A hire firm rents spraying drones to farms and contractors who have no aircraft of their own. It needs a battery-powered, eight-rotor crop sprayer that survives hurried loading, hard landings and careless washing. Its own yard staff must be able to put it right between hires.

The drone flies by satellite position, follows the ground's height and shows the pilot the view ahead. One person fills it in the field, wearing gloves. It works in spray mist, dew and dust, with farm chemicals on every outside surface. It must open and fold without tools, and go into the firm's vans with the packs out.

It runs on the firm's own pool of packs: 44.4 V, 16 Ah, 15C, 4 kg, 130 x 190 x 76 mm. It takes ISO 8169 flat-fan tips with a 15 mm flange, which customers already own.

The maker is a small metal and plastics shop. It can't cut carbon-fibre sheet, and it has no labour for hand lay-up.

| Need | Target or limit |
|---|---|
| Yearly volume | 200 |
| Payload | 30 kg |
| Liquid in one batch | at least 18 litres |
| Power in hover, full payload | 7.5 kW |
| Hover at full payload, on 80% of the charge | at least 7 minutes |
| Mass with packs, without liquid | at most 28 kg |
| Height, standing | at most 720 mm |
| Folded, packs out | within 1.0 x 1.0 x 1.2 m |
| Spray delivery | at least 4 litres a minute |
| Hard landing, level, full payload | 3 times its weight |
| Air temperature | up to 40 °C |
| Exchange of a motor with its electronics | hand tools, no soldering |

---

**Loads to start from**

I budget 22 kg: 14 kg for the machine and 8 kg for two packs. With 30 kg of payload that is 52 kg, or 64 N a rotor. At the brief's mass limit it is 58 kg, so a landing at three times the weight puts 58 x 9.81 x 3 / 4 = 427 N on each leg.

**Lift within 7.5 kW**

1. *Eight separate discs.* Four arms with stacked pairs would be simpler to fold. But with the same propellers they lift through half the area, which can cost up to 41% more ideal power. Eight rotors stand 900 mm from the centre and 689 mm apart. Propellers of 660 mm leave 29 mm between tips. A 560 mm propeller would need about 18% more power.

2. *Direct drive.* A rotor needs 2 N m at 4,000 rpm for 65 N. The motor gives 0.064 N m/A x 31 A = 2.0 N m, and is rated for 2.3. At the controller's 55 A limit it gives 3.5 N m and 5,300 rpm. Thrust is then 65 x (5,300/4,000)² = 114 N, or 912 N in all against 569 N at 58 kg. No reducer is needed. Two 10 x 22 x 6 bearings, 15.5 mm between centres, carry the shaft under 35 N of spring preload.

**Arms that fold without trusting a latch**

3. *Fold downward.* The hinges are only 153 mm apart round the body, so 700 mm arms can't fold sideways to 1.0 m in one plane without crossing. Folding down also lets lift press the socket's back onto the fork's wall. At peak thrust the hinge sees 114 N x 0.70 m = 80 N m, or 4 kN at the middle of the seat, 20 mm above the pin. On the ground the latch carries the arm's weight and, at the side arms, a share of the packs. The price is that the arms are longer than the legs: the machine must be picked up to fold it, and laid on its side. So each machine comes with a stand, and no person holds it up while the arms fold or open. Folded arms hang about 370 mm below the skids, so the stand's four posts cradle the skids 450 mm up, between the arms. The posts are welded to a steel frame on the ground and stand 380 mm apart fore and aft. Four arms open on one side tip the machine by about 14 N m. To raise an arm against its weight and the hinge's friction takes another (6.7 + 8.7) / 0.70 = 22 N at the rotor, which could lift the skids out of open cradles. So a strap at each post ties the skid down, and the frame reaches 400 mm from the middle on all four sides. The two loads then tip the stand by at most 14 + 22 x (0.83 + 0.40) = 41 N m, and the machine's weight holds it with 14 x 9.81 x 0.40 = 55 N m.

4. *Friction in the hinge.* Spring washers press the joint with 5 kN. I estimate 8.7 N m of friction against 6.7 N m of arm weight, so an unlatched arm shouldn't drop on a hand. This needs testing, also after wear.

5. *Bought carbon tube, 30 x 26 mm.* From the socket's spigot to the rotor is 640 mm. In hover it bends 65 x 640³ / (3 x 100,000 x 17,300) = 3.3 mm. A 25 x 21 mm tube would bend nearly twice as far.

**A shallow box between eight arms**

6. *Two plates, 44 mm apart.* Peak lift reaches the fork's screws as 84 N m, which the plates take as 84 / 0.046 = 1.8 kN each, in their own plane. A single plate would have to bend instead. Carbon sheet is ruled out by the shop, so the plates are 2 mm 6061-T6. Forks and sockets are 7075-T6.

**Thirty kilograms, twenty litres**

7. *One tank under the centre.* Two side tanks could drain unevenly and would stand where the side arms fold. The HDPE tank is 248 mm deep and takes a batch of 20 litres. Its plan is about 350 x 400 mm, or 0.123 m² inside walls and cut corners, so thirty litres would need some 80 mm more depth. The tank stands 108 mm above the floor and its sump elbow reaches 50 mm below it, so the elbow would strike. The batch need only be 18 litres, so I kept the legs short: the airframe carries 30 kg, but the tank carries 20 kg of water. To carry 30 kg, tank and legs must both grow by some 80 mm, with the feet no further out. That brings the machine to the limit of 720 mm, so the mast must lose 20 mm. The filler neck is level with the crown, so no air is trapped.

8. *Four hanging posts.* The posts pass through slots that point at the tank's middle, which accept scatter in the moulding. The crown hangs 6 mm below the leg hoops.

9. *Packs on both sides.* One pack would give only about 5 minutes. Two sit 508 mm apart on trays, a little forward to balance neck, pump and nozzles. Each tray rests on two bars from the deck, and its outer rail rests on the side arms through rubber pads.

10. *Tube legs, 20 x 2 mm, 6061-T6.* In a hard landing the hoop bends at its clamp by 427 N x 0.153 m = 65 N m, or 141 MPa. With twist it may reach 190 MPa.

**Spray behind, electronics shut in**

11. *Four twin nozzles on the rear arms.* Flying nose first, the machine leaves its spray behind. Each nozzle swivels at two places and is aimed from outside. A bought 5 l/min diaphragm pump is screwed to blind inserts, which leave the tank wall unbroken.

12. *The controller sits in the pod.* This keeps the three motor leads short. The mount's closed deck and an O-ringed cover shut it in, but for a 3 mm drain hole. Soft pads cool its board on both sides.

**How the pieces are made at 200 a year**

- Plates, walls and trays: laser-cut sheet, so all their features are profiles and holes.
- Forks, sockets, motor mounts and hubs: milled 7075-T6, with inside corners a cutter can reach.
- Posts, shafts, motor bases and nozzle stems: turned.
- Latches: sawn from one extruded profile. Only the hook's face, pin hole and spring pocket are machined.
- Tank: rotationally moulded, with rounded edges. Its threaded spouts are turned and spin-welded on.
- Blades, lenses, valve bodies and the filler, valve and tip caps: injection-moulded, with draft. Blades are glass-filled nylon, 1,600 a year of each hand.
- Legs: bent soft, aged and butt-welded at mid-leg, clear of bends and clamps.
- Bought: stators, magnets, bearings, tubes, pump, flow meter, fittings, radar, camera, receivers and flight controller.

**Wires and hoses**

- Each pack has an anti-spark plug and two 6 AWG leads, bolted to the distribution board.
- Each arm has an 80 A fuse under the distribution board, two 12 AWG wires and a signal pair, with a loop behind the fork for folding and 100 mm spare in the tube.
- Hose is 10 mm to the pump, 8 mm from it and 6 mm to the nozzles. The clips are turned aside, so no hose is pinched when an arm folds.

**Order of assembly**

1. Screw the forks to the lower plate; clamp on the welded legs.
2. Fit boards, modules and nose bracket.
3. Fit pump and sump to the tank; hang the tank on its posts.
4. Stand the walls in their slots; close with the upper plate; bolt on the pack leads through the hatch.
5. Build motors, pods and arms; pin the arms; fit the latches and nozzles; plug the arms in through the hatch.
6. Fit trays, hoses, cover and mast.
7. Test without blades, also that the motors stop when the radio is switched off; then fit propellers and packs.

**Service**

- A pod comes off with two pinch screws, one locating screw and its plugs; a rear one also with its hose.
- The distribution board comes out through the hatch. It is changed whole if an arm's fuse has blown, so the yard needn't solder.
- Pump and flow meter leads unplug under the body.

**Check against the brief**

- Volume, 200: suits these processes. Not costed.
- Payload, 30 kg: met in thrust, missed with water. The tank needs a liquid of 1.5 kg a litre to reach it.
- Batch: met, 20 litres.
- Hover power: missed. The rotors take 8 x 21 A x 44.4 V = 7.46 kW at 53 kg, or about 7.25 kW at 52 kg. Pump and electronics add 0.09 kW, so the 22 kg budget would meet it. But the detailed pieces total about 24.7 kg, which needs about 7.9 kW. Larger tank, legs, arms and propellers may add 1 kg and bring it to 8.1 kW. So the propellers must grow to at least 660 x 8.1 / 7.5 = 713 mm and the arms by some 70 mm, and motor torque and hinge friction have to be worked out again. Hover power is then to be tested.
- Hover time: 7.9 kW draws 178 A, and 32 Ah x 0.8 / 178 A = 8.6 minutes. Met by calculation.
- Mass: 22 kg on budget, an estimated 24.7 kg in detail, and about 25.7 kg with the larger parts. To be weighed.
- Height: 640 mm as drawn, about 700 mm with the deeper tank and shorter mast. To be checked once that tank is drawn, and the compass with it, since it comes nearer the power leads.
- Folded: met, about 0.8 x 0.7 x 1.0 m, or some 70 mm longer with the longer arms. Latches and blades move by hand, without tools.
- Delivery: to be tested. Eight 02-size tips pass 4 l/min at about 1.2 bar, and the pump's 5 l/min is its open flow. Its flow against that pressure and the hoses' loss has to be worked out; under 4 l/min, a larger pump is needed.
- Hard landing: to be tested by dropping, above all at the welds. Heat softens the tube there, so their stress must be calculated first.
- 40 °C: to be tested. I estimate the transistors run 35 K above the air in hover and 95 K at the current limit. That limit means 135 °C, but the controller eases off from 100 °C. How long full thrust lasts has to be worked out, and the cooling must grow if that is too short to land on seven rotors.
- Motor exchange: met, with three screws and three plugs.
- ISO tips: met, the 15 mm flange lies in a 16.4 mm cap.
- The firm's packs: met in size, 190 mm between stops 191 mm apart. The firm must still say whether their sockets take a QS10 plug.
- Washing and spray: missed at the body. A jet can reach the boards through gaps of almost 1 mm beside the walls and, with the arms folded, through the wire holes. The gaps need sealant, with drain holes in the floor above the tank instead, and the wire holes need rubber plugs in which the wires can slide. None of these is in the model yet. Farm chemicals are to be tested on the polycarbonate lenses and ASA cover.
- Hurried loading: missed. On its side the folded machine lies on its propeller hubs, so it needs a padded cradle, still to be drawn.
- Filling in gloves: to be tried. The 85 mm cap opens in two turns, but its rim is only 3 mm behind the body's edge and 10 mm below it; if a glove can't grip it, the neck must move back.
- Position, ground height and view: receiver, radar and camera are fitted, to be tested in flight.

Weak spots: a short in an arm could start a fire, so each arm has an 80 A fuse. A drive draws 50 A at most, so only a short should blow it. If one does blow in flight, the other seven rotors can still lift about 5.6 x 114 = 638 N in balance, against 569 N: just enough to land, while the controllers stay below 100 °C. A test must show that the fuse breaks a short from two full packs, and does so before the packs' own boards switch off and drop the machine. There is no stop button; the radio disarms the motors and pulling the pack plugs isolates everything. But the plugs lie within the ring of rotors, and a switch anywhere on the machine would be within the blades' reach too. So the flight controller is set to land the machine and stop the motors by itself once the radio has been silent for two seconds. The blade roots carry an estimated 56 MPa round their bushes at 5,300 rpm, and need a spin test.

The model that follows shows neither the stand, nor the deeper tank on longer legs, nor the larger propellers on longer arms. All three, like the blades' spin test and the fuses' test, hold up its release. The stand guards people; without the other two it misses your payload and your power limit. The body's seals and plugs and the padded cradle are missing too, and hold up release as well: without them it isn't fit for careless washing and hurried loading.

design.py (build123d, millimetres) builds the pieces and their assembly, and ends with product, the parts list, where each made piece names the folder of its shop programs. Its other words: bodies: what moves as one, the first standing still; joins: how the copies of a body hold; joints: a tree, each at 0 in the pose drawn; stops: copies that meet at the end of a range; springs: their two ends; cables: drawn only; order: each copy with the way it comes from, and how far; show: about six seconds of the product at work; carries: the load of its use; yearly: how many are made in a year; spec: the ratings, loads, sizes and flows of such a product; drives: what moves each axis; tools: tool points with their payload; balances: it walks, flies, swims or balances. Part 1 of 4:

FILE: design.py
"""Eight-rotor crop sprayer. The nose is at +y; filler neck, pump and nozzles are at the rear."""
from functools import cache
from math import acos, atan2, cos, degrees, hypot, pi, radians, sin, sqrt, tan

from build123d import *

# Arm tubes and mast are stock carbon-fibre tube and rod (E 100 GPa: an arm bends 3 mm in hover, and its first mode is 23 Hz).

UP, DOWN = (Align.CENTER, Align.CENTER, Align.MIN), (Align.CENTER, Align.CENTER, Align.MAX)
PITCH = {3: 0.5, 4: 0.7, 5: 0.8, 6: 1.0}
CLEAR = {3: 3.4, 4: 4.5, 5: 5.5, 6: 6.6}
LEAD = 0.4  # lead-in on bores and spigots
SQUEEZE, FOAM_SQUEEZE = 0.15, 0.3  # share by which flat seals are pressed together
WASHER_T = 1.6  # ISO 7093 M6, and the tank's washers
G38 = (16.662, 1.337)  # ISO 228 G3/8

# ---------------------------------------------------------------- layout
ARM_Z, ROTOR_R, ROOT_R = 412, 900, 190
ARMS = range(8)
ARM_ANGLES = [22.5 + 45 * k for k in ARMS]
SIDE_ARMS, NOZZLE_ARMS = (0, 3, 4, 7), (4, 5, 6, 7)
FOLD_TO_SKID, FOLD_TO_BOW, FOLD_TO_STERN = 77.65, 82.8, 83.85  # a folded arm lies on a skid or on the tank
FOLDS = [FOLD_TO_SKID if k in SIDE_ARMS else FOLD_TO_STERN if k in NOZZLE_ARMS else FOLD_TO_BOW for k in ARMS]
HUB_ANGLES = [-10, -35, -60, 20, 60, 75, -15, 80]
LAMPS = {"Green lens": (0, 7), "White lens": (1, 2), "Red lens": (3, 4), "Yellow lens": (5, 6)}

# ---------------------------------------------------------------- centre body
PLATE_T, BODY_H = 2, 44
FLOOR_Z, CEILING_Z = ARM_Z - BODY_H / 2, ARM_Z + BODY_H / 2
BELLY_Z, DECK_Z = FLOOR_Z - PLATE_T, CEILING_Z + PLATE_T
WALL_R, WALL_T, WALL_L, TAB_L, SLOT_W = 181.5, 1.5, 94, 30, 2
AERIAL_WALLS, AERIAL_HOLE, AERIAL_L, AERIAL_RISE = (225, 315), 6.5, 80, 13
STANDOFF_AF, STANDOFF_TAP, STANDOFF_STUD = 8, 9.5, 9
HATCH_R, HATCH_SCREW_R, CLINCH_HOLE = 88, 101, {3: 4.2, 4: 5.4}  # the distribution board comes out through the hatch
COVER_R, DOME_R, DOME_H, DOME_DRAFT, DOME_FILLET, COVER_T, CROWN_T = 108, 90, 20, 15, 6, 2.05, 1.7  # the sheet thins most on the crown
GASKET_T, GASKET_STOP, SPACER_D = 3, 2, 6  # spacers stop the foam at two thirds; the cover sheds rain, and the body drains at the arm roots
COVER_Z = DECK_Z + GASKET_STOP
MAST_AT, MAST_D, MAST_L, MAST_STUD = (0, 42), 5, 162, 6
MAST_LEAD_AT, MAST_GLAND, MAST_DOWEL_Y, MAST_DOWEL = (14, 20), 12, 10.5, (2, 4)  # the dowel keeps the compass pointing ahead
PUCK_D, PUCK_H = 48, 13
PACK_GLAND, GLAND_R, GLAND_PITCH, GLAND_PLAY, GLAND_STUD, PACK_LEAD = 16, 126, 34, 0.2, 8, 8.5  # one gland to each 6 AWG lead
LEAD_GROMMETS, LEAD_GROMMET = [(-15, -166), (0, 166)], 12
INLINE_X, INLINE_Z, INLINES = 5, 372, {"Pump connector": (-163, 10, 40, 5.4), "Meter connector": (-174, 8, 36, 2.4)}  # y, across, length, lead; they lie between body and tank
BOARD_R, BOARD_T, BOARD_LIFT, BOARD_SCREW_R = 80, 2, 8, 72  # distribution board
BOARD_Z = FLOOR_Z + BOARD_LIFT
SOCKET_R, XT60_PITCH, XT60_HOLE, INPUT_R, INPUT_PITCH, INPUT_HOLE, INPUT_ANGLE = 70, 7.2, 2.7, 54, 22, 5.8, 45
TERMINAL, LUG_T, BARREL_D, BARREL_FROM, BARREL_TO, SPRING_WASHER_T = (12, 12, 10), 2, 7.5, 13, 24, 0.5  # the packs' leads are bolted to the board by M6 ring lugs
AUX_R, XT30, XT30_PITCH, XT30_HOLE, XT30_PLUG_H = 60, (10.2, 5.2, 9), 5, 1.8, 7  # fused outlets for pump and power module
FUSE_R, ARM_FUSE = 58, (12, 8, 4)  # one to each arm, under the board; only a short blows it
FOAM_T, CONTROLLER, POWER_MODULE, RECEIVER = 2, (44, 60, 15), (52, 38, 13), (40, 30, 12)
MODULE_Y = 122
NOSE_W, NOSE_T, NOSE_FROM, NOSE_TO, NOSE_H, NOSE_BEND = 70, 2, 160, 290, 36, 2
NOSE_SCREWS, NOSE_NOTCH = [(-24, 171), (24, 171)], LEAD_GROMMET + 10
RADAR_Y, RADAR, RADAR_PITCH, CAMERA, CAMERA_PITCH, CAMERA_Z = 245, (70, 70, 18), 50, (64, 28, 30), 44, 22

# ---------------------------------------------------------------- packs
PACK_X, PACK_Y = 254, 20  # set forward against the weight of neck, pump and nozzles
PACK = (130, 190, 76)
BEARER_Y, BEARER_W, BEARER_H, BEARER_FROM, BEARER_TO = 27, 12, 10, 114, 304  # two bars carry each tray from the deck
BEARER_SCREWS, TRAY_SCREW_X, TRAY_L, TRAY_T = (122, 170), 44, PACK[1] + 1, 2.5
TRAY_Z = DECK_Z + BEARER_H
MAT, MAT_T = (120, 185), 1  # keeps the pack off the screw heads
PACK_SEAT = TRAY_T + MAT_T
RAIL_X, RAIL_W, RAIL_H, RAIL_L = 288, 10, 6, 254
STOP_W, STOP_LEG, STOP_T, STOP_PITCH, STOP_HOLE_Y = 60, 15, 2, 40, 7  # an angle at each end of the tray holds the pack fore and aft
STRAP_Y, STRAP_W, STRAP_T = 67, 20, 1.2
PLUG_AT = (-51, PACK[1] / 2, PACK[2] - 12)

# ---------------------------------------------------------------- arm root: x from the fork's wall, z from the arm's axis
FORK_L, FORK_W, FORK_WALL, FORK_LEG, FORK_GAP, FORK_BORE = 44, 50, 9, 8, 38.2, 22
FORK_SCREWS = [(x, y) for x in (-38, -19) for y in (-21, 21)]
FORK_TAP, FORK_WINDOW, FORK_LUG = 9.5, (-26, 26, 15), 8
PIVOT, PIVOT_D, PIVOT_LUG, COLLAR_D = (10, -17), 6, 7, 8
LATCH_PIN, LATCH_PIN_D, LATCH_LUG, LATCH_W, LATCH_HUB, LATCH_OPEN, LATCH_TAIL = (8, 22), 4, 6, 37.5, 3.5, 16, -14
THUMB, THUMB_T = (-26, 40.5), 3  # the tail's corner stops on the deck; the thumb pad reaches on over the plate screws
LATCH_TOP, SEAT_PLAY, SEAT_TOP = 35, 0.2, 14  # on the ground an arm hangs on its latch; lift closes the play, and seats it on the fork
FOLD_UP = -round(degrees(SEAT_PLAY / (SEAT_TOP - PIVOT[1])), 2)
TAIL_Z = round(LATCH_PIN[1] + (BODY_H / 2 + PLATE_T - LATCH_PIN[1] + (LATCH_PIN[0] - LATCH_TAIL) * sin(radians(LATCH_OPEN))) / cos(radians(LATCH_OPEN)), 2)
SPRING_X, SPRING_D, SPRING_WIRE, SPRING_L, SPRING_FREE, SPRING_SEAT, SPRING_Z, SPRING_NOTCH = -4.5, 5, 0.6, 15, 21, 5.5, 18, 7
SOCKET_L, SOCKET_W, SOCKET_H, SOCKET_BORE, LINER_SEAT = 20, 34, 48, 19, (22.5, 1.5)
HOOK_X, HOOK_TIP, HOOK_ROOT = SOCKET_L + 0.02, 21.5, SOCKET_H / 2 + 0.3  # the hook's face is milled, measured from the reamed pin hole
TUBE_D, TUBE_WALL, TUBE_L, SPIGOT_L, TUBE_SCREW_X = 30, 2, 650, 50, 30
SPIGOT_D = TUBE_D - 2 * TUBE_WALL - 0.1  # room for the epoxy
BUSH_D, BUSH_L, BUSH_FLANGE, SHIM_D, SHIM_T = 8, 12, 1, 14, 1
STACK_Y = SOCKET_W / 2 + BUSH_FLANGE + SHIM_T
# Three spring washers in series, 5.7 free, draw the pin's collar, shims and bushes against one cheek with 5 kN. Their 8.7 N m of friction (7.5 after 0.1 of wear)
# holds an unlatched arm at any angle against its weight of 6.7 N m, and the lock nut takes up further wear
DISCS = (14, 6.4, 5)
POWER_WIRE, THIN_WIRE, GRIP_T, GRIP_POWER, GRIP_SIGNAL, GRIP_SLIT = 4, 2.4, 3, (3.5, -2.5), 4, 0.2  # a slit rubber plug in the spigot grips the arm's wires
LOOP_X, LOOP_R = -68, 16
COIL_X, COIL_R, COIL_PITCH, COIL_TURNS = 120, 10, 88, 5  # 100 mm of spare wire in the tube lets the pod's connectors be drawn out
CONNECTOR_X, CONNECTOR_D, CONNECTOR_L = -125, 5.5, 30  # from the rotor's axis
GRIP_X = SOCKET_L + SPIGOT_L - GRIP_T - 2
PIN_AF, PIN_HEAD, PIN_R, PIN_L, PIN_FLOAT = 10, 3.5, PIVOT_D / 2 - 0.015, 65, 0.5
COLLAR_R, COLLAR_L, SHANK_L = COLLAR_D / 2 - 0.015, FORK_W / 2 + PIN_FLOAT - STACK_Y, FORK_W + DISCS[2]
CLIP_RADII, CLIP_DROP, CLIP_ROLL = (324, 690), 20, {4: -60, 5: -75, 6: 75, 7: 60}  # turned aside, so that no hose lies between a folded arm and its stop

# ---------------------------------------------------------------- pod: from the rotor's axis and the arm's axis
POD_D, CUP_D, CUP_BOTTOM, DECK_UNDER, DECK_TOP = 70, 66, -11.7, 3, 6  # the deck is flat and shut, and drains through the slit under the bell
SLEEVE_D, SLEEVE_FROM, SLEEVE_TO, NECK_W, WIRE_WAY, WIRE_WAY_Z = 35, -80, -36, 36, 11, -2.8
WIRE_SEAL, SEAL_PRESS, SEAL_POWER, SEAL_SIGNAL = (14, 4), 0.8, (2.6, -1.2), 2.8  # a rubber plug, pressed against a shoulder, shuts the wire way round its three wires
DRAIN_D, DRAIN_Z, WEEP_AT = 3, -11, (0, 22)  # the clamp drains ahead of that plug, and the controller's room through its floor
FLUTES, FLUTE_D, FLUTE_Y, FLUTE_END = (-68, -60.5, -53), 5, 19, -8
CLOCK_X, CLOCK_Z, CLOCK_HOLE = -48, 0.3 - SLEEVE_D / 2, 3.1  # a screw into the tube sets the rotor upright
TUBE_END = ROOT_R + SOCKET_L + TUBE_L - ROTOR_R
LUG_W, LUG_TOP, LUG_TO, SLIT_W, SLIT_TO, PINCH_X, PINCH_Z = 12, 24, -53, 2, -44, (-73, -61), 20
RIB_TOP = SLEEVE_D / 2 + 0.5
POD_SCREW_R, POD_BOSS, POD_TAP = 28.5, 4.5, 7.5
POD_UNDER, POD_FLANGE, POD_FLOOR, POD_ROOM, COVER_BOSS = -13, 1, -11.5, 62.8, 4  # the floor lies 3.5 under the board, whose joints are trimmed to 1.5
POD_SEAL, SEAL_GROOVE, SEAL_Z = (63, 1.5), (1.2, 2), -10  # an O-ring on the cover's spigot seals in the cup's bore
ESC_D, ESC_SEAT, ESC_T, ESC_Z = 65.5, 67, 1.6, -8  # transistors and lamp face the cover; capacitors, leads and socket face the deck
# The bridge is cooled on both sides, by soft pads that are squeezed by a fifth: from the transistors into an island of the cover, and from the copper behind them into a boss of the mount
FET_H, PAD_SQUEEZE, PAD_X, PAD, BACK_PAD_X, BACK_PAD = 1, 0.2, 12, (17, 23, 1.5), 11.5, (20, 17, 1)
ISLAND, ISLAND_X, ISLAND_Z, SINK_Z = (26.5, 24, 4), 8.25, ESC_Z - FET_H - PAD[2] * (1 - PAD_SQUEEZE), ESC_Z + ESC_T + BACK_PAD[2] * (1 - PAD_SQUEEZE)
PHASE_X, PHASE_PITCH, PHASE_SLOT, PHASE_PLUG, PHASE_PIN, PHASE_Z, PHASE_HOLE = 26.5, 6, (18.2, 6.2), (18, 6), 3.5, 1.5, 3  # the board plugs into the motor as it goes in
PLUG_FLANGE, PLUG_EAR, PLUG_EAR_Y, PLUG_SEAL, PLUG_GROOVE = (10.6, 3), 6, 13.5, 1.5, (1.2, 1.9)  # the motor's plug is screwed down on the deck, over an O-ring in a recess
ESC_INPUT_X, ESC_INPUT_PITCH, ESC_INPUT_HOLE, ESC_SIGNAL_X = -17, 9, 2.8, -22.3
LENS_X, LENS_PITCH, LENS_W, LENS_H, WINDOW_W = -26.5, 17, 13, 11, 7
BASE_PILOT, PILOT_Z, PILOT_FLOOR, BASE_D, BASE_CIRCLE, TOWER_D, TOWER_TOP = 26, 4.5, 4.3, 42, 35, 28, 29.5
BEARING = (10, 22, 6)  # ISO 15 6900
BEARING_SEAT = BEARING[1] - 0.01  # M7
BEARING_Z = (8, TOWER_TOP - BEARING[2])
PRELOAD = (13.8, 10.2, 0.8)  # a wave spring, 1.6 free, puts 35 N on the bearings and takes up the stack's tolerance
STATOR_D, STATOR_H, STATOR_Z, SLOTS, MAGNETS = 62, 18, 11.5, 24, 28
COIL_END, STATOR_DOWEL, STATOR_DOWEL_X = 1.8, (2, 8), 17.5  # a dowel clocks the stator on its base while the glue cures
RING_BORE, RING_SEAT, RING_Z, RING_TOP, RING_PRESS = 67, 65.5, 8, 35, 0.07
BELL_UNDER, BELL_TOP, SEAT_D, SEAT_Z, SEAT_CIRCLE = 32, 36, 32, 37, 22
BOSS_Z, SEAT_UNDER = TOWER_TOP + PRELOAD[2], 31
VENTS, VENT_R, VENT_W, VENT_ARC = 6, 24.5, 10, 22
SHAFT_HEAD, SHAFT_TAP = (14, 2), 9
BLADE_PIVOT, HUB_T, HUB_GAP, HUB_PLATE_T, HUB_END, HUB_WAIST, HUB_BLOCK, HUB_CORNER = 31, 7.5, 7.1, 3, 12, 16, (23, 24), 2
HUB_BORE = 10
ROOT_W, ROOT_T, ROOT_L = 38, 6, 16
EYE_D, EYE_BORE, EYE_GROOVE = 13, 8.05, (11.4, 2)  # a brass bush is moulded into the root; the nylon round it bears 32 MPa in hover (1.3 kN) and 56 at 5300 rpm
SLEEVE_OD, SLEEVE_BORE, BLADE_WASHER_T = 8, 5.1, 1  # a blade turns on a sleeve that its bolt clamps, and lies between hub and washer with 0.1 of play
FRICTION_CORD, FRICTION_SEAT = 2, (13.2, 1.6)  # an O-ring sunk in the hub keeps it folded
SLEEVE_Z, SLEEVE_L = SEAT_Z + HUB_T - FRICTION_SEAT[1], HUB_GAP + FRICTION_SEAT[1]
BLADE_Z = SEAT_Z + HUB_T + HUB_GAP - BLADE_WASHER_T - ROOT_T / 2
FRICTION_Z = (SLEEVE_Z + BLADE_Z - ROOT_T / 2) / 2
# Blade of a 26 x 9 inch propeller: place from the pivot, leading edge, trailing edge, pitch angle, thickness, share of aerofoil
BLADE = [(ROOT_L, ROOT_W / 2, -ROOT_W / 2, 0, ROOT_T, 0), (29, 18, -20, 4, 5.6, 0.3), (47, 18, -26, 14, 5, 0.8), (69, 19, -33, 19, 4.6, 1), (109, 20, -36, 14, 4.2, 1),
         (158, 18, -31, 10.5, 3.7, 1), (207, 15, -25, 8.5, 3.1, 1), (251, 12, -19, 7, 2.5, 1), (282, 8, -16, 6.5, 2.1, 1), (299, 1, -13, 6, 1.7, 1)]
AEROFOIL = [(0, 0.3), (0.08, 0.72), (0.25, 1), (0.5, 0.9), (0.75, 0.6), (1, 0.2)]
CORNER_X, CORNER_Y = BLADE_PIVOT - HUB_BLOCK[0] / 2 + HUB_CORNER, HUB_BLOCK[1] / 2 - HUB_CORNER
BLADE_FOLD = round(90 + degrees(acos((ROOT_W / 2 + HUB_CORNER) / hypot(CORNER_X, CORNER_Y)) - atan2(CORNER_Y, CORNER_X)), 1)

# ---------------------------------------------------------------- nozzle
BRACKET_L, BRACKET_BORE, BRACKET_TAP, CROSS_Z, STEM_L = 27, 7, 8.5, 5, 24
BRACKET_SCREWS = [(0, -5), (0, 5)]  # two screws keep the bracket from turning on the cover
STEM_GROOVE = (6, 4.4)  # the stem swivels in the bracket, and a screw's tip in this groove holds it at its heading
VALVE_TOP, VALVE_END, VALVE_INLET, VALVE_FOOT = 20, 16, -15, -24
STEM_STUD, INLET_TAP, VALVE_GRIP, FOOT_GRIP, DIAPHRAGM_T = 9, 7, 5, 9, 2
STEM_INSERT, STEM_HOLE, STEM_BOSS = 9.5, 8.1, 15  # for an M6 heat-set insert
TIP_FLANGE, TIP_D, TIP_FLATS = 15, 12.2, 8  # ISO 8169 flat-fan tip
VALVE_Z = POD_UNDER - BRACKET_L - STEM_L - VALVE_TOP
VALVE_THREAD, FOOT_THREAD, TIP_THREAD = (16, 1), (16, 1.5), (18, 1.5)
Y_FLOOR, Y_TOP, Y_SPREAD, Y_BRANCH, Y_FLANGE, Y_NECK = 12, 22, 35, 28, 2, 6.6  # a swivel nut clamps the twin head on its seal at any heading
Y_Z = VALVE_Z + VALVE_FOOT - 1 - Y_FLOOR
VALVE_SPRING = (6.5, 0.4, 7, 11)  # outside, wire, fitted, free: 1 N, so that the valve opens at 0.6 bar
VALVE_HEADINGS, Y_HEADINGS = {4: -45, 5: 80, 6: 100, 7: -45}, {4: 35, 5: -28, 6: -10, 7: 35}

# ---------------------------------------------------------------- landing gear
LEG_D, LEG_WALL, LEG_BEND, SEAM_Z = 20, 2, 60, 167
SHOULDER, FOOT = Vector(165, 139, 372), Vector(253, 297, LEG_D / 2)
SEAM = SHOULDER + (FOOT - SHOULDER) * ((SHOULDER.Z - SEAM_Z) / (SHOULDER.Z - FOOT.Z))
CLAMP_X, CLAMP_L, CLAMP_T, CLAMP_PITCH, CLAMP_SPLIT, CLAMP_EAR = 96, 38, 8, 28, 0.4, 9
CLAMP_H = BELLY_Z - SHOULDER.Z

# ---------------------------------------------------------------- tank
HOOP_GAP = 6  # the crown hangs free of the hoops, whatever the moulding's shrinkage
TANK_WALL, TANK_EDGE, TANK_BLEND, TANK_TOP, LEDGE_Z, SHELF_Z, KEEL_Z = 3, 10, 3, SHOULDER.Z - LEG_D / 2 - HOOP_GAP, 237, 263, 108
TANK_X, TANK_Y, TANK_CORNER_Y, TANK_KNEE_Z = 173, 195, 138, 268
TANK_SHOULDER, TANK_CROWN = (143, 142, 328), (84, 155)
SHOULDER_RISE, FLANK_SPREAD, BROW_Z = 0.25, 0.04, 342  # toward the nose the shoulders are fuller
BELLY_R, BELLY_AXIS_Z, KEEL_W, KEEL_Y, KEEL_KNEE_Z, KEEL_PROUD, KEEL_EDGE = 136, 250, 98, 197, 243, 6, 13
KEEL_RUN, BOW_RUN = {1: 0.84, -1: 1}, 1.5  # run to rise of the front and the rear slope; the keel's front is fuller
CROWN_FLUTE_PITCH, CROWN_FLUTE_L, CROWN_FLUTE_R, CROWN_FLUTE_DEEP = 64, 290, 20, 3  # flutes stiffen the crown; they run fore and aft, and trap no air
DENT_DOWN, DENT_W, DENT_DEEP, DENT_RUN = 32, 18, 2, 38  # a shallow dent in the keel above the pump, which runs out downward
SCOOP_X, SCOOP_DOWN, SCOOP_R, SCOOP_RISE = 88, 92, 60, 50
NECK_Y, NECK_D, NECK_TOP, NECK_SLOPE = -231, 102, TANK_TOP, 30  # the neck is level with the crown, so that no air is trapped
FILLER_THREAD, FILLER_TOP, SUMP_THREAD, SUMP_Z, SEAL_T = (76, 5), NECK_TOP + 17, (42, 2), 94, 2  # the filler cap comes off in two turns
SPOUT_WALL, SPOUT_STEP, SPOUT_FLANGE = 4, 2, 2  # the threaded spouts are spin-welded into cut holes
SPOUT_RELIEF = {FILLER_THREAD: 5, SUMP_THREAD: 3}
CAP_R, CAP_H, CAP_T, CAP_RIBS, FILLER_SEAL_T, CAP_MOUTH = 41.5, 19, 2.5, 24, 3, 4.5  # a plain mouth squares the cap on the spout before the thread bites
VENT_HOLE, VENT_Z = 4, CAP_T + 3  # a duckbill valve lets air in, and no liquid out
SUMP_FLUTES, SUMP_FLUTE_R, SUMP_FLUTE_D, SUMP_FLUTE_TO = 10, 27.5, 8, 6
RODS, ROD_HOLE, NOTCH_X, NOTCH_W = [(x, y) for x in (-156, 156) for y in (-57, 57)], 10.5, 143, 28
ROD_AF, ROD_SHANK, ROD_STUD, ROD_TAP = 12, 9, 11, 14  # hexagon posts carry the tank, and hold it against side loads
ROD_SLOT, TANK_WASHER = 13.5, 20  # slots that point at the tank's middle keep it centred, and take 1.3% of scatter in the moulding
PUMP_DOWN, PUMP_OFF, PUMP_D, PUMP_PORT_Z, PUMP_FOOT_T = 72, 29, 45, -92, 6
PUMP_FEET = [(x, z) for x in (-30, 30) for z in (-6, -52)]
PUMP_EARS = [(x, y) for x in (-23, 23) for y in (-13.5, 13.5)]
SLOPE, SLOPE_IN = Vector(0, -1, 1).normalized(), Vector(0, 1, 1).normalized()
PUMP = Location(Plane(Vector(0, -KEEL_Y, KEEL_KNEE_Z) - SLOPE * PUMP_DOWN - SLOPE_IN * PUMP_OFF, x_dir=(1, 0, 0), z_dir=SLOPE))
INSERT_D, INSERT_L, INSERT_TAP = 8, 10, 8  # blind inserts for the pump are moulded in, and leave the wall unbroken
PORT_END, METER_END, FITTING_L, Y_PIECE_X = 36, 80, 33, 122
PORT_STUD, ELBOW_DROP, ELBOW_REACH, NOZZLE_FITTING_L = 8, 17, 27, 19
SUCTION, DELIVERY, NOZZLE_HOSE = 10, 8, 6

# ---------------------------------------------------------------- turned outlines (radius, z), from the lower end up
STANDOFF_R, ROD_R = round(STANDOFF_AF / sqrt(3), 2), round(ROD_AF / sqrt(3), 2)  # over the corners
STANDOFF_OUT = [(1.6, -STANDOFF_STUD), (2, LEAD - STANDOFF_STUD), (2, -1.5), (1.5, -1.5), (1.5, 0), (STANDOFF_R, 0), (STANDOFF_R, BODY_H - LEAD), (STANDOFF_R - LEAD, BODY_H)]
ROD_OUT = [(2.4, LEDGE_Z - ROD_STUD), (3, LEDGE_Z - ROD_STUD + 0.6), (3, LEDGE_Z - 1.5), (2.3, LEDGE_Z - 1.5), (2.3, LEDGE_Z), (ROD_SHANK / 2 - 0.2, LEDGE_Z), (ROD_SHANK / 2, LEDGE_Z + 1),
           (ROD_SHANK / 2, SHELF_Z + WASHER_T), (ROD_R, SHELF_Z + WASHER_T), (ROD_R, BELLY_Z - LEAD), (ROD_R - LEAD, BELLY_Z)]
PIN_OUT = [(2, -PIN_L), (2.5, 0.5 - PIN_L), (2.5, -SHANK_L - 2), (1.9, -SHANK_L - 2), (1.9, -SHANK_L), (PIN_R, -SHANK_L), (PIN_R, -COLLAR_L - 1), (PIN_R - 0.2, -COLLAR_L - 1), (PIN_R - 0.2, -COLLAR_L),
           (COLLAR_R, -COLLAR_L), (COLLAR_R, -1), (COLLAR_R - 0.2, -1), (COLLAR_R - 0.2, 0), (5.75, 0), (5.75, PIN_HEAD)]
BUSH_OUT = [(BUSH_D / 2 - 0.2, -BUSH_L), (BUSH_D / 2 + 0.03, 0.6 - BUSH_L), (BUSH_D / 2 + 0.03, 0), (SHIM_D / 2, 0), (SHIM_D / 2, BUSH_FLANGE)]
BUSH_BORE = PIVOT_D + 0.1  # closes by 0.06 as the bush is pressed in
EYE_OUT = [(r, side * z) for side in (-1, 1) for r, z in [(EYE_GROOVE[0] / 2, EYE_GROOVE[1] / 2), (EYE_D / 2, EYE_GROOVE[1] / 2), (EYE_D / 2, ROOT_T / 2)][::side]]
BASE_OUT = [(BASE_PILOT / 2 - 0.4, PILOT_Z), (BASE_PILOT / 2 - 0.025, PILOT_Z + LEAD), (BASE_PILOT / 2 - 0.025, DECK_TOP), (BASE_D / 2, DECK_TOP), (BASE_D / 2, STATOR_Z),
            (TOWER_D / 2 - 0.025, STATOR_Z), (TOWER_D / 2 - 0.025, TOWER_TOP - LEAD), (TOWER_D / 2 - 0.4, TOWER_TOP)]
BASE_IN = [(BEARING_SEAT / 2 + LEAD, PILOT_Z), (BEARING_SEAT / 2, PILOT_Z + LEAD), (BEARING_SEAT / 2, BEARING_Z[0] + BEARING[2]), (9.5, BEARING_Z[0] + BEARING[2]),
           (9.5, BEARING_Z[1]), (BEARING_SEAT / 2, BEARING_Z[1]), (BEARING_SEAT / 2, TOWER_TOP - LEAD), (BEARING_SEAT / 2 + LEAD, TOWER_TOP)]
SHAFT_OUT = [(BEARING[0] / 2 - LEAD, BEARING_Z[0]), (BEARING[0] / 2, BEARING_Z[0] + LEAD), (BEARING[0] / 2, SEAT_Z - 1), (BEARING[0] / 2 - 0.3, SEAT_Z - 1), (BEARING[0] / 2 - 0.3, SEAT_Z),
             (SHAFT_HEAD[0] / 2 - 0.025, SEAT_Z), (SHAFT_HEAD[0] / 2 - 0.025, SEAT_Z + SHAFT_HEAD[1])]
BELL_OUT = [(PRELOAD[0] / 2, BOSS_Z), (PRELOAD[0] / 2, SEAT_UNDER), (SEAT_D / 2, SEAT_UNDER), (SEAT_D / 2, BELL_UNDER), ((RING_SEAT + RING_PRESS) / 2, BELL_UNDER), ((RING_SEAT + RING_PRESS) / 2, RING_TOP),
            (POD_D / 2, RING_TOP), (POD_D / 2, BELL_TOP - 0.5), (POD_D / 2 - 0.5, BELL_TOP), (SEAT_D / 2, BELL_TOP), (SEAT_D / 2, SEAT_Z)]
BELL_BORE = BEARING[0] - 0.04
RING_OUT = [(POD_D / 2, RING_Z), (POD_D / 2, RING_TOP)]
RING_IN = [(RING_BORE / 2 + LEAD, RING_Z), (RING_BORE / 2, RING_Z + 1), (RING_BORE / 2, STATOR_Z + STATOR_H), (RING_SEAT / 2, STATOR_Z + STATOR_H),  # the magnets stop on this shoulder
           (RING_SEAT / 2, RING_TOP - LEAD), (RING_SEAT / 2 + LEAD, RING_TOP)]
COVER_SPIGOT, SEAL_ROOT, STEM_R = ESC_SEAT / 2 - 0.03, ESC_SEAT / 2 - SEAL_GROOVE[0], BRACKET_BORE / 2 - 0.025
POD_COVER_OUT = [(POD_D / 2 - LEAD, POD_UNDER), (POD_D / 2, POD_UNDER + LEAD), (POD_D / 2, POD_UNDER + POD_FLANGE), (COVER_SPIGOT, POD_UNDER + POD_FLANGE), (COVER_SPIGOT, SEAL_Z - SEAL_GROOVE[1] / 2),
                 (SEAL_ROOT, SEAL_Z - SEAL_GROOVE[1] / 2), (SEAL_ROOT, SEAL_Z + SEAL_GROOVE[1] / 2), (COVER_SPIGOT, SEAL_Z + SEAL_GROOVE[1] / 2), (COVER_SPIGOT, ESC_Z - LEAD), (COVER_SPIGOT - LEAD, ESC_Z)]
BRACKET_OUT = [(6.5, -BRACKET_L), (7, 0.5 - BRACKET_L), (7, -15), (10, -3), (10, 0)]
STEM_OUT = [(2.4, -STEM_L - STEM_STUD), (3, 0.6 - STEM_L - STEM_STUD), (3, -STEM_L - 2), (2.3, -STEM_L - 2), (2.3, -STEM_L), (6, -STEM_L), (6, 6 - STEM_L), (4.5, 12 - STEM_L), (4.5, 0),
            (STEM_R, 0), (STEM_R, CROSS_Z - STEM_GROOVE[1] / 2), (STEM_GROOVE[0] / 2, CROSS_Z - STEM_GROOVE[1] / 2), (STEM_GROOVE[0] / 2, CROSS_Z + STEM_GROOVE[1] / 2), (STEM_R, CROSS_Z + STEM_GROOVE[1] / 2),
            (STEM_R, 2 * CROSS_Z - LEAD), (STEM_R - LEAD, 2 * CROSS_Z)]
FOOT_OUT = [(2.4, -12), (MAST_STUD / 2, -11.4), (MAST_STUD / 2, -2), (2.3, -2), (2.3, 0), (13, 0), (13, 2), (4.5, 5), (4.5, 16)]
FOOT_SOCKET, PUCK_SOCKET, MAST_BORE = 14, 4, MAST_D + 0.1
PUCK_SEAT_OUT = [(4, -PUCK_SOCKET), (4, 0), (13, 0), (13, 3)]
FILLER_R = FILLER_THREAD[0] / 2
FILLER_CAP_OUT = [(CAP_R, CAP_T - CAP_H), (CAP_R - 0.4, CAP_T - 1.5), (CAP_R - 1.8, CAP_T), (4.5, CAP_T), (4.2, VENT_Z)]
FILLER_CAP_IN = [(FILLER_R + 0.3, CAP_T - CAP_H), (FILLER_R + 0.2, CAP_T - CAP_H + CAP_MOUTH), (FILLER_R, CAP_T - CAP_H + CAP_MOUTH), (FILLER_R, -FILLER_THREAD[1]), (FILLER_R + 0.3, -FILLER_THREAD[1]),
                 (FILLER_R + 0.3, 0), (VENT_HOLE / 2, 0), (VENT_HOLE / 2, VENT_Z)]
TIP_CAP_OUT = [(11.5, -10), (11.3, 1.2), (10.5, 2)]
TIP_CAP_IN = [(TIP_THREAD[0] / 2, -10), (TIP_THREAD[0] / 2, -3), (8.25, -3), (8.2, 0), (TIP_D / 2 + 0.2, 0), (TIP_D / 2 + 0.2, 2)]
VALVE_CAP_OUT = [(10.2, -7), (10, 1.5), (8.5, 2.5), (8.2, 8), (7.2, 9)]
VALVE_CAP_IN = [(VALVE_THREAD[0] / 2, -7), (VALVE_THREAD[0] / 2, -DIAPHRAGM_T), (7.5, -DIAPHRAGM_T), (7.5, 0), (6, 0), (5.8, VALVE_SPRING[2]), (0.75, VALVE_SPRING[2]), (0.75, 9)]  # the hole vents the spring's room
SUMP_CAP_OUT = [(23.5, -PORT_STUD), (25, 1.5 - PORT_STUD), (25, 12)]
SUMP_CAP_IN = [(G38[0] / 2, -PORT_STUD), (G38[0] / 2, 0), (SUMP_THREAD[0] / 2 + 0.5, 0), (SUMP_THREAD[0] / 2 + 0.5, 4), (SUMP_THREAD[0] / 2, 4), (SUMP_THREAD[0] / 2, 12)]


def polar(radius, angle):
    return (radius * cos(radians(angle)), radius * sin(radians(angle)))


def circle_of(radius, count, start=0):
    return [polar(radius, start + 360 * k / count) for k in range(count)]


def round_the_body(points):
    """Points of an arm root, repeated at every arm."""
    return [polar(hypot(ROOT_R + x, y), a + degrees(atan2(y, ROOT_R + x))) for a in ARM_ANGLES for x, y in points]


STANDOFFS = [(sx * CLAMP_X, sy * SHOULDER.Y + dy * CLAMP_PITCH / 2) for sx in (-1, 1) for sy in (-1, 1) for dy in (-1, 1)]
BOARD_SCREWS, HATCH_SCREWS = circle_of(BOARD_SCREW_R, 4), circle_of(HATCH_SCREW_R, 8)
POD_SCREWS, BASE_SCREWS, SEAT_SCREWS = circle_of(POD_SCREW_R, 4, 45), circle_of(BASE_CIRCLE / 2, 4, 45), circle_of(SEAT_CIRCLE / 2, 4, 45)
DECK_SCREWS = [(side * x, y) for side in (1, -1) for y in (-BEARER_Y, BEARER_Y) for x in BEARER_SCREWS]
TRAY_SCREWS = [(x, y - PACK_Y) for y in (-BEARER_Y, BEARER_Y) for x in (-TRAY_SCREW_X, TRAY_SCREW_X)]
STOP_SCREWS = [(x, end * (TRAY_L / 2 - STOP_HOLE_Y)) for end in (1, -1) for x in (-STOP_PITCH / 2, STOP_PITCH / 2)]
PACK_GLANDS = [polar(hypot(GLAND_R, y), INPUT_ANGLE + turn + degrees(atan2(y, GLAND_R))) for turn in (0, 180) for y in (GLAND_PITCH / 2, -GLAND_PITCH / 2)]
MAST_DOWEL_AT = (MAST_AT[0], MAST_AT[1] + MAST_DOWEL_Y)
RADAR_SCREWS = [(side * RADAR_PITCH / 2, RADAR_Y) for side in (-1, 1)]
BLADE_BOLTS = [(BLADE_PIVOT, 0), (-BLADE_PIVOT, 0)]
SEAL_HOLES = [(POWER_WIRE, (side * SEAL_POWER[0], SEAL_POWER[1])) for side in (-1, 1)] + [(THIN_WIRE, (0, SEAL_SIGNAL))]
PLUG_SCREWS = [(PHASE_X, side * PLUG_EAR_Y) for side in (-1, 1)]


def half_section(outside, inside=None):
    """Half the section of a round piece, to be revolved about Z."""
    inside = inside or [(0, outside[0][1]), (0, outside[-1][1])]
    with BuildSketch(Plane.XZ) as sketch:
        Polygon(*[p for p in outside if p[0]], *inside[::-1], align=None)
    return sketch.sketch


def octagon(apothem, corner, z=0, turn=22.5):
    with BuildSketch(Plane.XY.offset(z)) as sketch:
        RegularPolygon(apothem, 8, major_radius=False, rotation=turn)
        fillet(sketch.vertices(), corner)
    return sketch.sketch


def bore(d, depth):
    """A hole down from the current locations."""
    Cylinder(d / 2, depth, align=DOWN, mode=Mode.SUBTRACT)


def tapped(d, depth):
    """A blind thread; the core hole goes two pitches further."""
    bore(d, depth)
    bore(d - PITCH[d], depth + 2 * PITCH[d])


def lead_in(d, size=LEAD):
    Cone(d / 2, d / 2 + size, size, align=DOWN, mode=Mode.SUBTRACT)


def facing(at, way):
    return Location(Plane(at, z_dir=way))


# ================================================================ centre body
def plate_outline():
    with BuildSketch() as sketch:
        Polygon(*round_the_body([(0, -FORK_W / 2), (0, FORK_W / 2)]), align=None)
        with Locations(*round_the_body(FORK_SCREWS), *STANDOFFS):
            Circle(CLEAR[4] / 2, mode=Mode.SUBTRACT)
        with PolarLocations(WALL_R, 8):
            SlotCenterToCenter(TAB_L + 0.2, SLOT_W, rotation=90, mode=Mode.SUBTRACT)
    return sketch.sketch


def make_lower_plate():
    with BuildPart() as plate:
        extrude(plate_outline(), PLATE_T)
        for d, places in ((CLEAR[6], RODS), (CLEAR[3], BOARD_SCREWS), (CLEAR[4], NOSE_SCREWS), (LEAD_GROMMET, LEAD_GROMMETS)):
            with Locations(*places):
                Hole(d / 2)
    return plate.part


def make_upper_plate():
    with BuildPart() as plate:
        extrude(plate_outline(), PLATE_T)
        extrude(octagon(HATCH_R, 12), PLATE_T, mode=Mode.SUBTRACT)
        with BuildSketch():  # the latch springs stand in these notches
            with PolarLocations(ROOT_R, 8, ARM_ANGLES[0]):
                SlotCenterToCenter(SPRING_NOTCH * 2 - 2, SPRING_NOTCH)
        extrude(amount=PLATE_T, mode=Mode.SUBTRACT)
        for d, places in ((CLINCH_HOLE[3], HATCH_SCREWS), (CLINCH_HOLE[4], DECK_SCREWS), (PACK_GLAND + GLAND_PLAY, PACK_GLANDS)):
            with Locations(*places):
                Hole(d / 2)
    return plate.part


def make_side_wall(aerial=False):
    with BuildPart() as wall:
        with BuildSketch() as outline:
            Rectangle(WALL_L, BODY_H - 0.2)
            Rectangle(TAB_L, BODY_H + 2 * PLATE_T - 0.4)
            if aerial:
                Circle(AERIAL_HOLE / 2, mode=Mode.SUBTRACT)
        extrude(outline.sketch, WALL_T)
    return wall.part


def make_aerial_wall():
    return make_side_wall(aerial=True)


def hexagon_post(outline, flats, size, depth):
    """Turned from hexagon bar, so that a spanner holds it; tapped at the top."""
    low, high = outline[0][1], outline[-1][1]
    with BuildPart() as post:
        revolve(half_section(outline), Axis.Z)
        with BuildSketch(Plane.XY.offset(low)):
            RegularPolygon(flats / 2, 6, major_radius=False)
        extrude(amount=high - low, mode=Mode.INTERSECT)
        with Locations((0, 0, high)):
            tapped(size, depth)
    return post.part


def make_standoff():
    return hexagon_post(STANDOFF_OUT, STANDOFF_AF, 4, STANDOFF_TAP)


def dome(grow):
    """The form of the cover's dome, grown by a wall."""
    with BuildPart() as form:
        extrude(octagon(DOME_R + grow, 16 + grow), DOME_H + grow, taper=DOME_DRAFT)
        fillet(form.faces().sort_by(Axis.Z)[-1].edges(), DOME_FILLET + grow)
    return form.part


def make_cover():
    with BuildPart() as cover:
        extrude(octagon(COVER_R, 20), COVER_T)
        add(dome(CROWN_T))
        add(dome(0), mode=Mode.SUBTRACT)
        for d, places in ((CLEAR[3], HATCH_SCREWS), (MAST_STUD + 0.1, [MAST_AT]), (MAST_DOWEL[0] + 0.1, [MAST_DOWEL_AT]), (MAST_GLAND + GLAND_PLAY, [MAST_LEAD_AT])):
            with Locations(*places):
                Hole(d / 2)
    return cover.part


def make_cover_gasket():
    with BuildPart() as gasket:
        extrude(octagon(COVER_R, 20), GASKET_T)
        extrude(octagon(DOME_R, 16), GASKET_T, mode=Mode.SUBTRACT)
        with Locations(*HATCH_SCREWS):
            Hole(SPACER_D / 2)
    return gasket.part


def make_mast_foot():
    with BuildPart() as foot:
        revolve(half_section(FOOT_OUT), Axis.Z)
        with Locations((0, 0, FOOT_OUT[-1][1])):
            bore(MAST_BORE, FOOT_SOCKET)
        with Locations((0, MAST_DOWEL_Y)):
            Hole(MAST_DOWEL[0] / 2 - 0.01)
    return foot.part


def make_mast():
    with BuildPart() as mast:
        Cylinder(MAST_D / 2, MAST_L, align=UP)
    return mast.part


def make_puck_seat():
    with BuildPart() as seat:
        revolve(half_section(PUCK_SEAT_OUT), Axis.Z)
        Hole(MAST_BORE / 2)
    return seat.part


def make_power_board():
    with BuildPart() as board:
        extrude(octagon(BOARD_R, 6, turn=0), BOARD_T)
        with Locations(*BOARD_SCREWS):
            Hole(1.6)
        for radius, count, start, pitch, d in ((SOCKET_R, 8, ARM_ANGLES[0], XT60_PITCH, XT60_HOLE), (INPUT_R, 2, INPUT_ANGLE, INPUT_PITCH, INPUT_HOLE), (AUX_R, 2, 90, XT30_PITCH, XT30_HOLE)):
            with PolarLocations(radius, count, start):
                with GridLocations(0, pitch, 1, 2):
                    Hole(d / 2)
    return board.part


def make_nose_bracket():
    """Origin under the body's centre, on the lower plate's underside."""
    with BuildPart() as bracket:
        with BuildSketch(Plane.YZ) as profile:
            Polygon((NOSE_FROM, 0), (NOSE_FROM, -NOSE_T), (NOSE_TO, -NOSE_T), (NOSE_TO, NOSE_H), (NOSE_TO - NOSE_T, NOSE_H), (NOSE_TO - NOSE_T, 0), align=None)
            fillet(profile.vertices().sort_by_distance((NOSE_TO, -NOSE_T))[0], NOSE_BEND + NOSE_T)
            fillet(profile.vertices().sort_by_distance((NOSE_TO - NOSE_T, 0))[0], NOSE_BEND)
        extrude(amount=NOSE_W / 2, both=True)
        for d, places in ((CLEAR[4], NOSE_SCREWS), (CLEAR[3], RADAR_SCREWS), (NOSE_NOTCH, LEAD_GROMMETS[1:])):
            with Locations(*places):
                Hole(d / 2)
        with Locations(*[facing((side * CAMERA_PITCH / 2, NOSE_TO, CAMERA_Z), (0, 1, 0)) for side in (-1, 1)]):
            bore(CLEAR[3], NOSE_T)
    return bracket.part


def make_tray():
    with BuildPart() as tray:
        with BuildSketch():
            RectangleRounded(PACK[0], TRAY_L, 4)
        extrude(amount=TRAY_T)
        with Locations(*[(x, y, TRAY_T) for x, y in TRAY_SCREWS + STOP_SCREWS]):
            CounterSinkHole(CLEAR[3] / 2, 3.36, counter_sink_angle=90)  # ISO 10642 M3
    return tray.part


def make_tray_bearer():
    """x runs from the body's centre."""
    with BuildPart() as bearer:
        with Locations((BEARER_FROM, 0)):
            Box(BEARER_TO - BEARER_FROM, BEARER_W, BEARER_H, align=(Align.MIN, Align.CENTER, Align.MIN))
        for d, places in ((CLEAR[4], BEARER_SCREWS), (3, (PACK_X - TRAY_SCREW_X, RAIL_X, PACK_X + TRAY_SCREW_X))):
            with Locations(*[(x, 0) for x in places]):
                Hole(d / 2)
    return bearer.part


def make_pack_stop():
    """The origin is the angle's outer corner; its foot lies under the tray, toward +y."""
    with BuildPart() as stop:
        with BuildSketch(Plane.YZ):
            Rectangle(STOP_LEG, STOP_T, align=Align.MIN)
            Rectangle(STOP_T, STOP_LEG, align=Align.MIN)
        extrude(amount=STOP_W / 2, both=True)
        with Locations((0, STOP_T + STOP_HOLE_Y)):
            with GridLocations(STOP_PITCH, 0, 2, 1):
                Hole(CLEAR[3] / 2)
    return stop.part


def make_tray_rail():
    with BuildPart() as rail:
        Box(RAIL_W, RAIL_L, RAIL_H, align=DOWN)
        with GridLocations(0, 2 * BEARER_Y, 1, 2):
            Hole(CLEAR[3] / 2)
    return rail.part

# ================================================================ arm root
def make_fork():
    with BuildPart() as fork:
        with BuildSketch(Plane.XZ) as side:
            Rectangle(FORK_L, BODY_H, align=(Align.MAX, Align.CENTER))
            for pin, lug, heel, toe in ((PIVOT, FORK_LUG, -BODY_H / 2, -7), (LATCH_PIN, LATCH_LUG, BODY_H / 2, 9)):
                with BuildLine() as edge:
                    Polyline((0, toe), (0, heel))
                    CenterArc(pin, lug, 0, 360)
                make_hull(edge.edges())
            with Locations((FORK_WINDOW[0], 0)):
                SlotOverall(*FORK_WINDOW[1:], mode=Mode.SUBTRACT)
        extrude(amount=FORK_W / 2, both=True)
        with Locations((0, -STACK_Y)):
            Box(2 * SOCKET_L, FORK_GAP, 2 * BODY_H, align=(Align.MIN, Align.MIN, Align.CENTER), mode=Mode.SUBTRACT)
        with BuildSketch():
            with Locations((-FORK_WALL - FORK_L, 0)):
                RectangleRounded(2 * FORK_L, FORK_W - 2 * FORK_LEG, 4.4)
        extrude(amount=BODY_H, both=True, mode=Mode.SUBTRACT)
        with Locations(facing((0, 0, 0), (1, 0, 0))):
            bore(FORK_BORE, FORK_WALL)
            lead_in(FORK_BORE, 1)
        for pin, d, sides in ((PIVOT, COLLAR_D, [1]), (PIVOT, PIVOT_D, [-1]), (LATCH_PIN, LATCH_PIN_D - 0.02, [-1, 1])):
            with Locations(*[facing((pin[0], side * FORK_W / 2, pin[1]), (0, side, 0)) for side in sides]):
                bore(d, FORK_LEG)
                lead_in(d)
        with Locations(*[facing((x, y, side * BODY_H / 2), (0, 0, side)) for x, y in FORK_SCREWS for side in (-1, 1)]):
            tapped(4, FORK_TAP)
        with Locations((SPRING_X, 0, BODY_H / 2)):
            bore(SPRING_SEAT, BODY_H / 2 - SPRING_Z)
    return fork.part


def make_socket():
    """Lift presses its back on the fork's wall; the latch hooks over its tooth."""
    with BuildPart() as socket:
        with BuildSketch(Plane.XZ) as side:
            with BuildLine():
                Polyline((PIVOT[0] - PIVOT_LUG, PIVOT[1]), (SEAT_PLAY * (-8 - PIVOT[1]) / (SEAT_TOP - PIVOT[1]), -8), (SEAT_PLAY, SEAT_TOP), (12, 16), (15, SOCKET_H / 2),
                         (SOCKET_L - 0.3, SOCKET_H / 2), (SOCKET_L, LATCH_PIN[1] + 0.5), (SOCKET_L, -SOCKET_H / 2), (PIVOT[0], -SOCKET_H / 2))
                CenterArc(PIVOT, PIVOT_LUG, 180, 90)
            make_face()
            fillet(side.vertices().sort_by_distance((12, 16))[0], 4.5)
        extrude(amount=SOCKET_W / 2, both=True)
        with BuildSketch(Plane.YZ.offset(SOCKET_L)):
            Circle(SPIGOT_D / 2)
        extrude(amount=SPIGOT_L)
        chamfer(socket.faces().sort_by(Axis.X)[-1].edges(), 1)
        with Locations(facing((SOCKET_L + SPIGOT_L, 0, 0), (1, 0, 0))):
            bore(SOCKET_BORE, SOCKET_L + SPIGOT_L + 1)
            lead_in(SOCKET_BORE, 1)
        with Locations(facing((0, 0, 0), (-1, 0, 0))):  # for the flange of the nylon bush that the wires bend over
            bore(*LINER_SEAT)
        with Locations(*[facing((PIVOT[0], side * SOCKET_W / 2, PIVOT[1]), (0, side, 0)) for side in (-1, 1)]):
            bore(BUSH_D, SOCKET_W)
            lead_in(BUSH_D)
        with Locations((SOCKET_L + TUBE_SCREW_X, 0, TUBE_D / 2)):
            bore(3, TUBE_D / 2)
    return socket.part


def latch_profile(stock=0):
    """stock: what the extrusion leaves on the hook's face."""
    (x, z), hook = LATCH_PIN, HOOK_X - stock
    with BuildSketch() as sketch:
        Polygon((0, z - LATCH_HUB), (x + 1.5, z - LATCH_HUB), (x + LATCH_HUB, z - 1.5), (x + LATCH_HUB, HOOK_ROOT), (hook, HOOK_ROOT), (hook, HOOK_TIP), (21.2, HOOK_TIP), (27, 25.5), (27, 26.5), (24, 28), (12, 28.5),
                (0, LATCH_TOP), THUMB, (THUMB[0], THUMB[1] - THUMB_T), (LATCH_TAIL, TAIL_Z + THUMB_T), (LATCH_TAIL, TAIL_Z), (-1, TAIL_Z), (2, 27), (2, 23), (0, 20), align=None)
    return sketch.sketch


def make_latch():
    with BuildPart() as latch:
        extrude(Plane.XZ * latch_profile(), LATCH_W / 2, both=True)
        with Locations(facing((LATCH_PIN[0], 0, LATCH_PIN[1]), (0, 1, 0))):
            Hole(LATCH_PIN_D / 2 + 0.03)
        with Locations((SPRING_X, 0, SPRING_Z + SPRING_L)):
            bore(SPRING_SEAT, SPRING_L / 2)
    return latch.part


def make_hinge_pin():
    with BuildPart() as pin:
        revolve(half_section(PIN_OUT), Axis.Z)
        with BuildSketch():
            Circle(PIN_AF)
            RegularPolygon(PIN_AF / 2, 6, major_radius=False, mode=Mode.SUBTRACT)
        extrude(amount=PIN_HEAD, mode=Mode.SUBTRACT)
    return pin.part


def make_hinge_bush():
    with BuildPart() as bush:
        revolve(half_section(BUSH_OUT), Axis.Z)
        Hole(BUSH_BORE / 2)
    return bush.part


def sleeve(d, bore_d, length):
    with BuildPart() as tube:
        Cylinder(d / 2, length, align=UP)
        Hole(bore_d / 2)
    return tube.part


def make_wire_grip():
    """y is upward in the arm. Each wire goes in sideways through its slit."""
    with BuildPart() as grip:
        with BuildSketch():
            Circle(SOCKET_BORE / 2 + 0.3)
            for (x, y), d in [((side * GRIP_POWER[0], GRIP_POWER[1]), POWER_WIRE) for side in (-1, 1)] + [((0, GRIP_SIGNAL), THIN_WIRE)]:
                with Locations((x, y)):
                    Circle(d / 2, mode=Mode.SUBTRACT)
                    Rectangle(SOCKET_BORE, GRIP_SLIT, rotation=degrees(atan2(y, x)), align=(Align.MIN, Align.CENTER), mode=Mode.SUBTRACT)
        extrude(amount=GRIP_T)
    return grip.part


def make_latch_spring():
    return sleeve(SPRING_D, SPRING_D - 2 * SPRING_WIRE, SPRING_L)


def make_arm_tube():
    with BuildPart() as tube:
        with BuildSketch(Plane.YZ):
            Circle(TUBE_D / 2)
            Circle(TUBE_D / 2 - TUBE_WALL, mode=Mode.SUBTRACT)
        extrude(amount=TUBE_L)
        with Locations((TUBE_SCREW_X, 0, TUBE_D / 2)):
            bore(CLEAR[3], TUBE_D / 2)
        with Locations(facing((TUBE_L + CLOCK_X - TUBE_END, 0, -TUBE_D / 2), (0, 0, -1))):
            bore(CLOCK_HOLE, TUBE_D / 2)
    return tube.part


# ================================================================ motor pod
def pod_room(d, boss, corner, z):
    """A round room less the bosses of the four pod screws."""
    with BuildSketch(Plane.XY.offset(z)) as room:
        Circle(d / 2)
        with PolarLocations(POD_SCREW_R + boss, 4, 45):
            SlotCenterToCenter(2 * boss, 2 * boss, mode=Mode.SUBTRACT)
        fillet([v for v in room.vertices() if hypot(v.X, v.Y) > d / 2 - 0.1 and abs(v.Y) > 1], corner)
    return room.sketch


def make_motor_mount():
    with BuildPart() as mount:
        with BuildSketch(Plane.XY.offset(CUP_BOTTOM)) as plan:
            Circle(POD_D / 2)
            Rectangle(-SLEEVE_TO, NECK_W, align=(Align.MAX, Align.CENTER))
            fillet(plan.vertices().filter_by_position(Axis.X, SLEEVE_TO + 1, -1), 7)
        extrude(amount=DECK_TOP - CUP_BOTTOM)
        with BuildSketch(Plane.YZ.offset(SLEEVE_FROM)) as clamp:
            Circle(SLEEVE_D / 2)
            Rectangle(LUG_W, LUG_TOP, align=(Align.CENTER, Align.MIN))
            fillet(clamp.vertices().filter_by_position(Axis.Y, 1, LUG_TOP - 1), 5.5)
        extrude(amount=SLEEVE_TO - SLEEVE_FROM)
        with Locations((LUG_TO, 0, RIB_TOP)):
            Box(SLEEVE_TO - LUG_TO, SLEEVE_D, LUG_TOP, align=(Align.MIN, Align.CENTER, Align.MIN), mode=Mode.SUBTRACT)
        extrude(pod_room(CUP_D, POD_BOSS, 3.1, CUP_BOTTOM), DECK_UNDER - CUP_BOTTOM, mode=Mode.SUBTRACT)  # the speed controller's room
        with Locations(facing((0, 0, CUP_BOTTOM), (0, 0, -1))):
            bore(ESC_SEAT, ESC_Z + ESC_T - CUP_BOTTOM)
            lead_in(ESC_SEAT, 0.5)
        with BuildSketch(Plane.XY.offset(SINK_Z)):  # the boss that cools the board's back, clear of the motor's screws
            with Locations((BACK_PAD_X, 0)):
                RectangleRounded(*BACK_PAD[:2], 1)
            with Locations(*BASE_SCREWS):
                Circle(5.4, mode=Mode.SUBTRACT)
        extrude(amount=DECK_UNDER - SINK_Z)
        with Locations(*[facing((x, y, ESC_Z + ESC_T), (0, 0, -1)) for x, y in POD_SCREWS]):
            tapped(3, POD_TAP)
        with Locations((0, 0, DECK_TOP)):
            bore(BASE_PILOT, DECK_TOP - PILOT_FLOOR)
            lead_in(BASE_PILOT)
        with Locations(*[facing((x, y, DECK_UNDER), (0, 0, -1)) for x, y in BASE_SCREWS]):
            bore(CLEAR[4], DECK_TOP)
            lead_in(CLEAR[4], (HEADS["ISO10642"][4][0] - CLEAR[4]) / 2)
        with BuildSketch():
            with Locations((PHASE_X, 0)):
                SlotOverall(*PHASE_SLOT, rotation=90)
        extrude(amount=DECK_TOP, mode=Mode.SUBTRACT)
        with BuildSketch(Plane.XY.offset(DECK_TOP)):
            with Locations((PHASE_X, 0)):
                SlotOverall(*[size + 2 * PLUG_GROOVE[1] for size in PHASE_PLUG], rotation=90)
        extrude(amount=-PLUG_GROOVE[0], mode=Mode.SUBTRACT)
        with Locations(*[(x, y, DECK_TOP) for x, y in PLUG_SCREWS]):
            bore(CLEAR[3], DECK_TOP)
        with Locations(facing((SLEEVE_FROM, 0, 0), (-1, 0, 0))):
            bore(TUBE_D, TUBE_END - SLEEVE_FROM)
            lead_in(TUBE_D, 0.6)
        with Locations(facing((TUBE_END, 0, WIRE_WAY_Z), (-1, 0, 0))):
            bore(WIRE_WAY, 12)
            bore(*WIRE_SEAL)
        with Locations((TUBE_END + 0.5, 0, DRAIN_Z)):
            bore(DRAIN_D, SLEEVE_D / 2)
        with BuildSketch():
            SlotCenterPoint((SLEEVE_FROM, 0), (SLIT_TO, 0), SLIT_W)
        extrude(amount=LUG_TOP, mode=Mode.SUBTRACT)
        with Locations(*[facing((x, -LUG_W / 2 - 2, PINCH_Z), (0, -1, 0)) for x in PINCH_X]):
            bore(6, 2)  # spot face
            bore(CLEAR[3], LUG_W / 2 + 2)
            bore(3, LUG_W + 4)
        with Locations(facing((CLOCK_X, 0, CLOCK_Z - 1), (0, 0, -1))):
            bore(6, 1)  # spot face
            bore(3, SLEEVE_D / 2)
        with Locations(*[(x, side * FLUTE_Y, FLUTE_END) for x in FLUTES for side in (-1, 1)]):
            Cylinder(FLUTE_D / 2, SLEEVE_D, align=UP, mode=Mode.SUBTRACT)
    return mount.part


def make_pod_cover(nozzle=False):
    """Its spigot centres in the cup; its rim and bosses clamp the board."""
    with BuildPart() as cover:
        revolve(half_section(POD_COVER_OUT), Axis.Z)
        extrude(pod_room(POD_ROOM, COVER_BOSS, 2.2, POD_FLOOR), ESC_Z - POD_FLOOR, mode=Mode.SUBTRACT)
        with BuildSketch(Plane.XY.offset(POD_FLOOR)):
            with Locations((ISLAND_X, 0)):
                RectangleRounded(*ISLAND)
        extrude(amount=ISLAND_Z - POD_FLOOR)
        for d, places in ((CLEAR[3], POD_SCREWS), (DRAIN_D, [WEEP_AT])):
            with Locations(*places):
                Hole(d / 2)
        with BuildSketch():
            with Locations((LENS_X, 0)):
                SlotCenterToCenter(LENS_PITCH, WINDOW_W, rotation=90)
        extrude(amount=POD_UNDER, mode=Mode.SUBTRACT)
        if nozzle:
            with Locations(*[(x, y, ISLAND_Z) for x, y in BRACKET_SCREWS]):
                CounterSinkHole(CLEAR[3] / 2, 3.36, counter_sink_angle=90)  # ISO 10642 M3
    return cover.part


def make_nozzle_cover():
    return make_pod_cover(nozzle=True)


def make_speed_controller():
    with BuildPart() as board:
        Cylinder(ESC_D / 2, ESC_T, align=UP)
        with Locations(*POD_SCREWS):
            Hole(1.6)
        for x, pitch, count, d in ((ESC_INPUT_X, ESC_INPUT_PITCH, 2, ESC_INPUT_HOLE), (PHASE_X, PHASE_PITCH, 3, PHASE_HOLE)):
            with Locations((x, 0)):
                with GridLocations(0, pitch, 1, count):
                    Hole(d / 2)
    return board.part
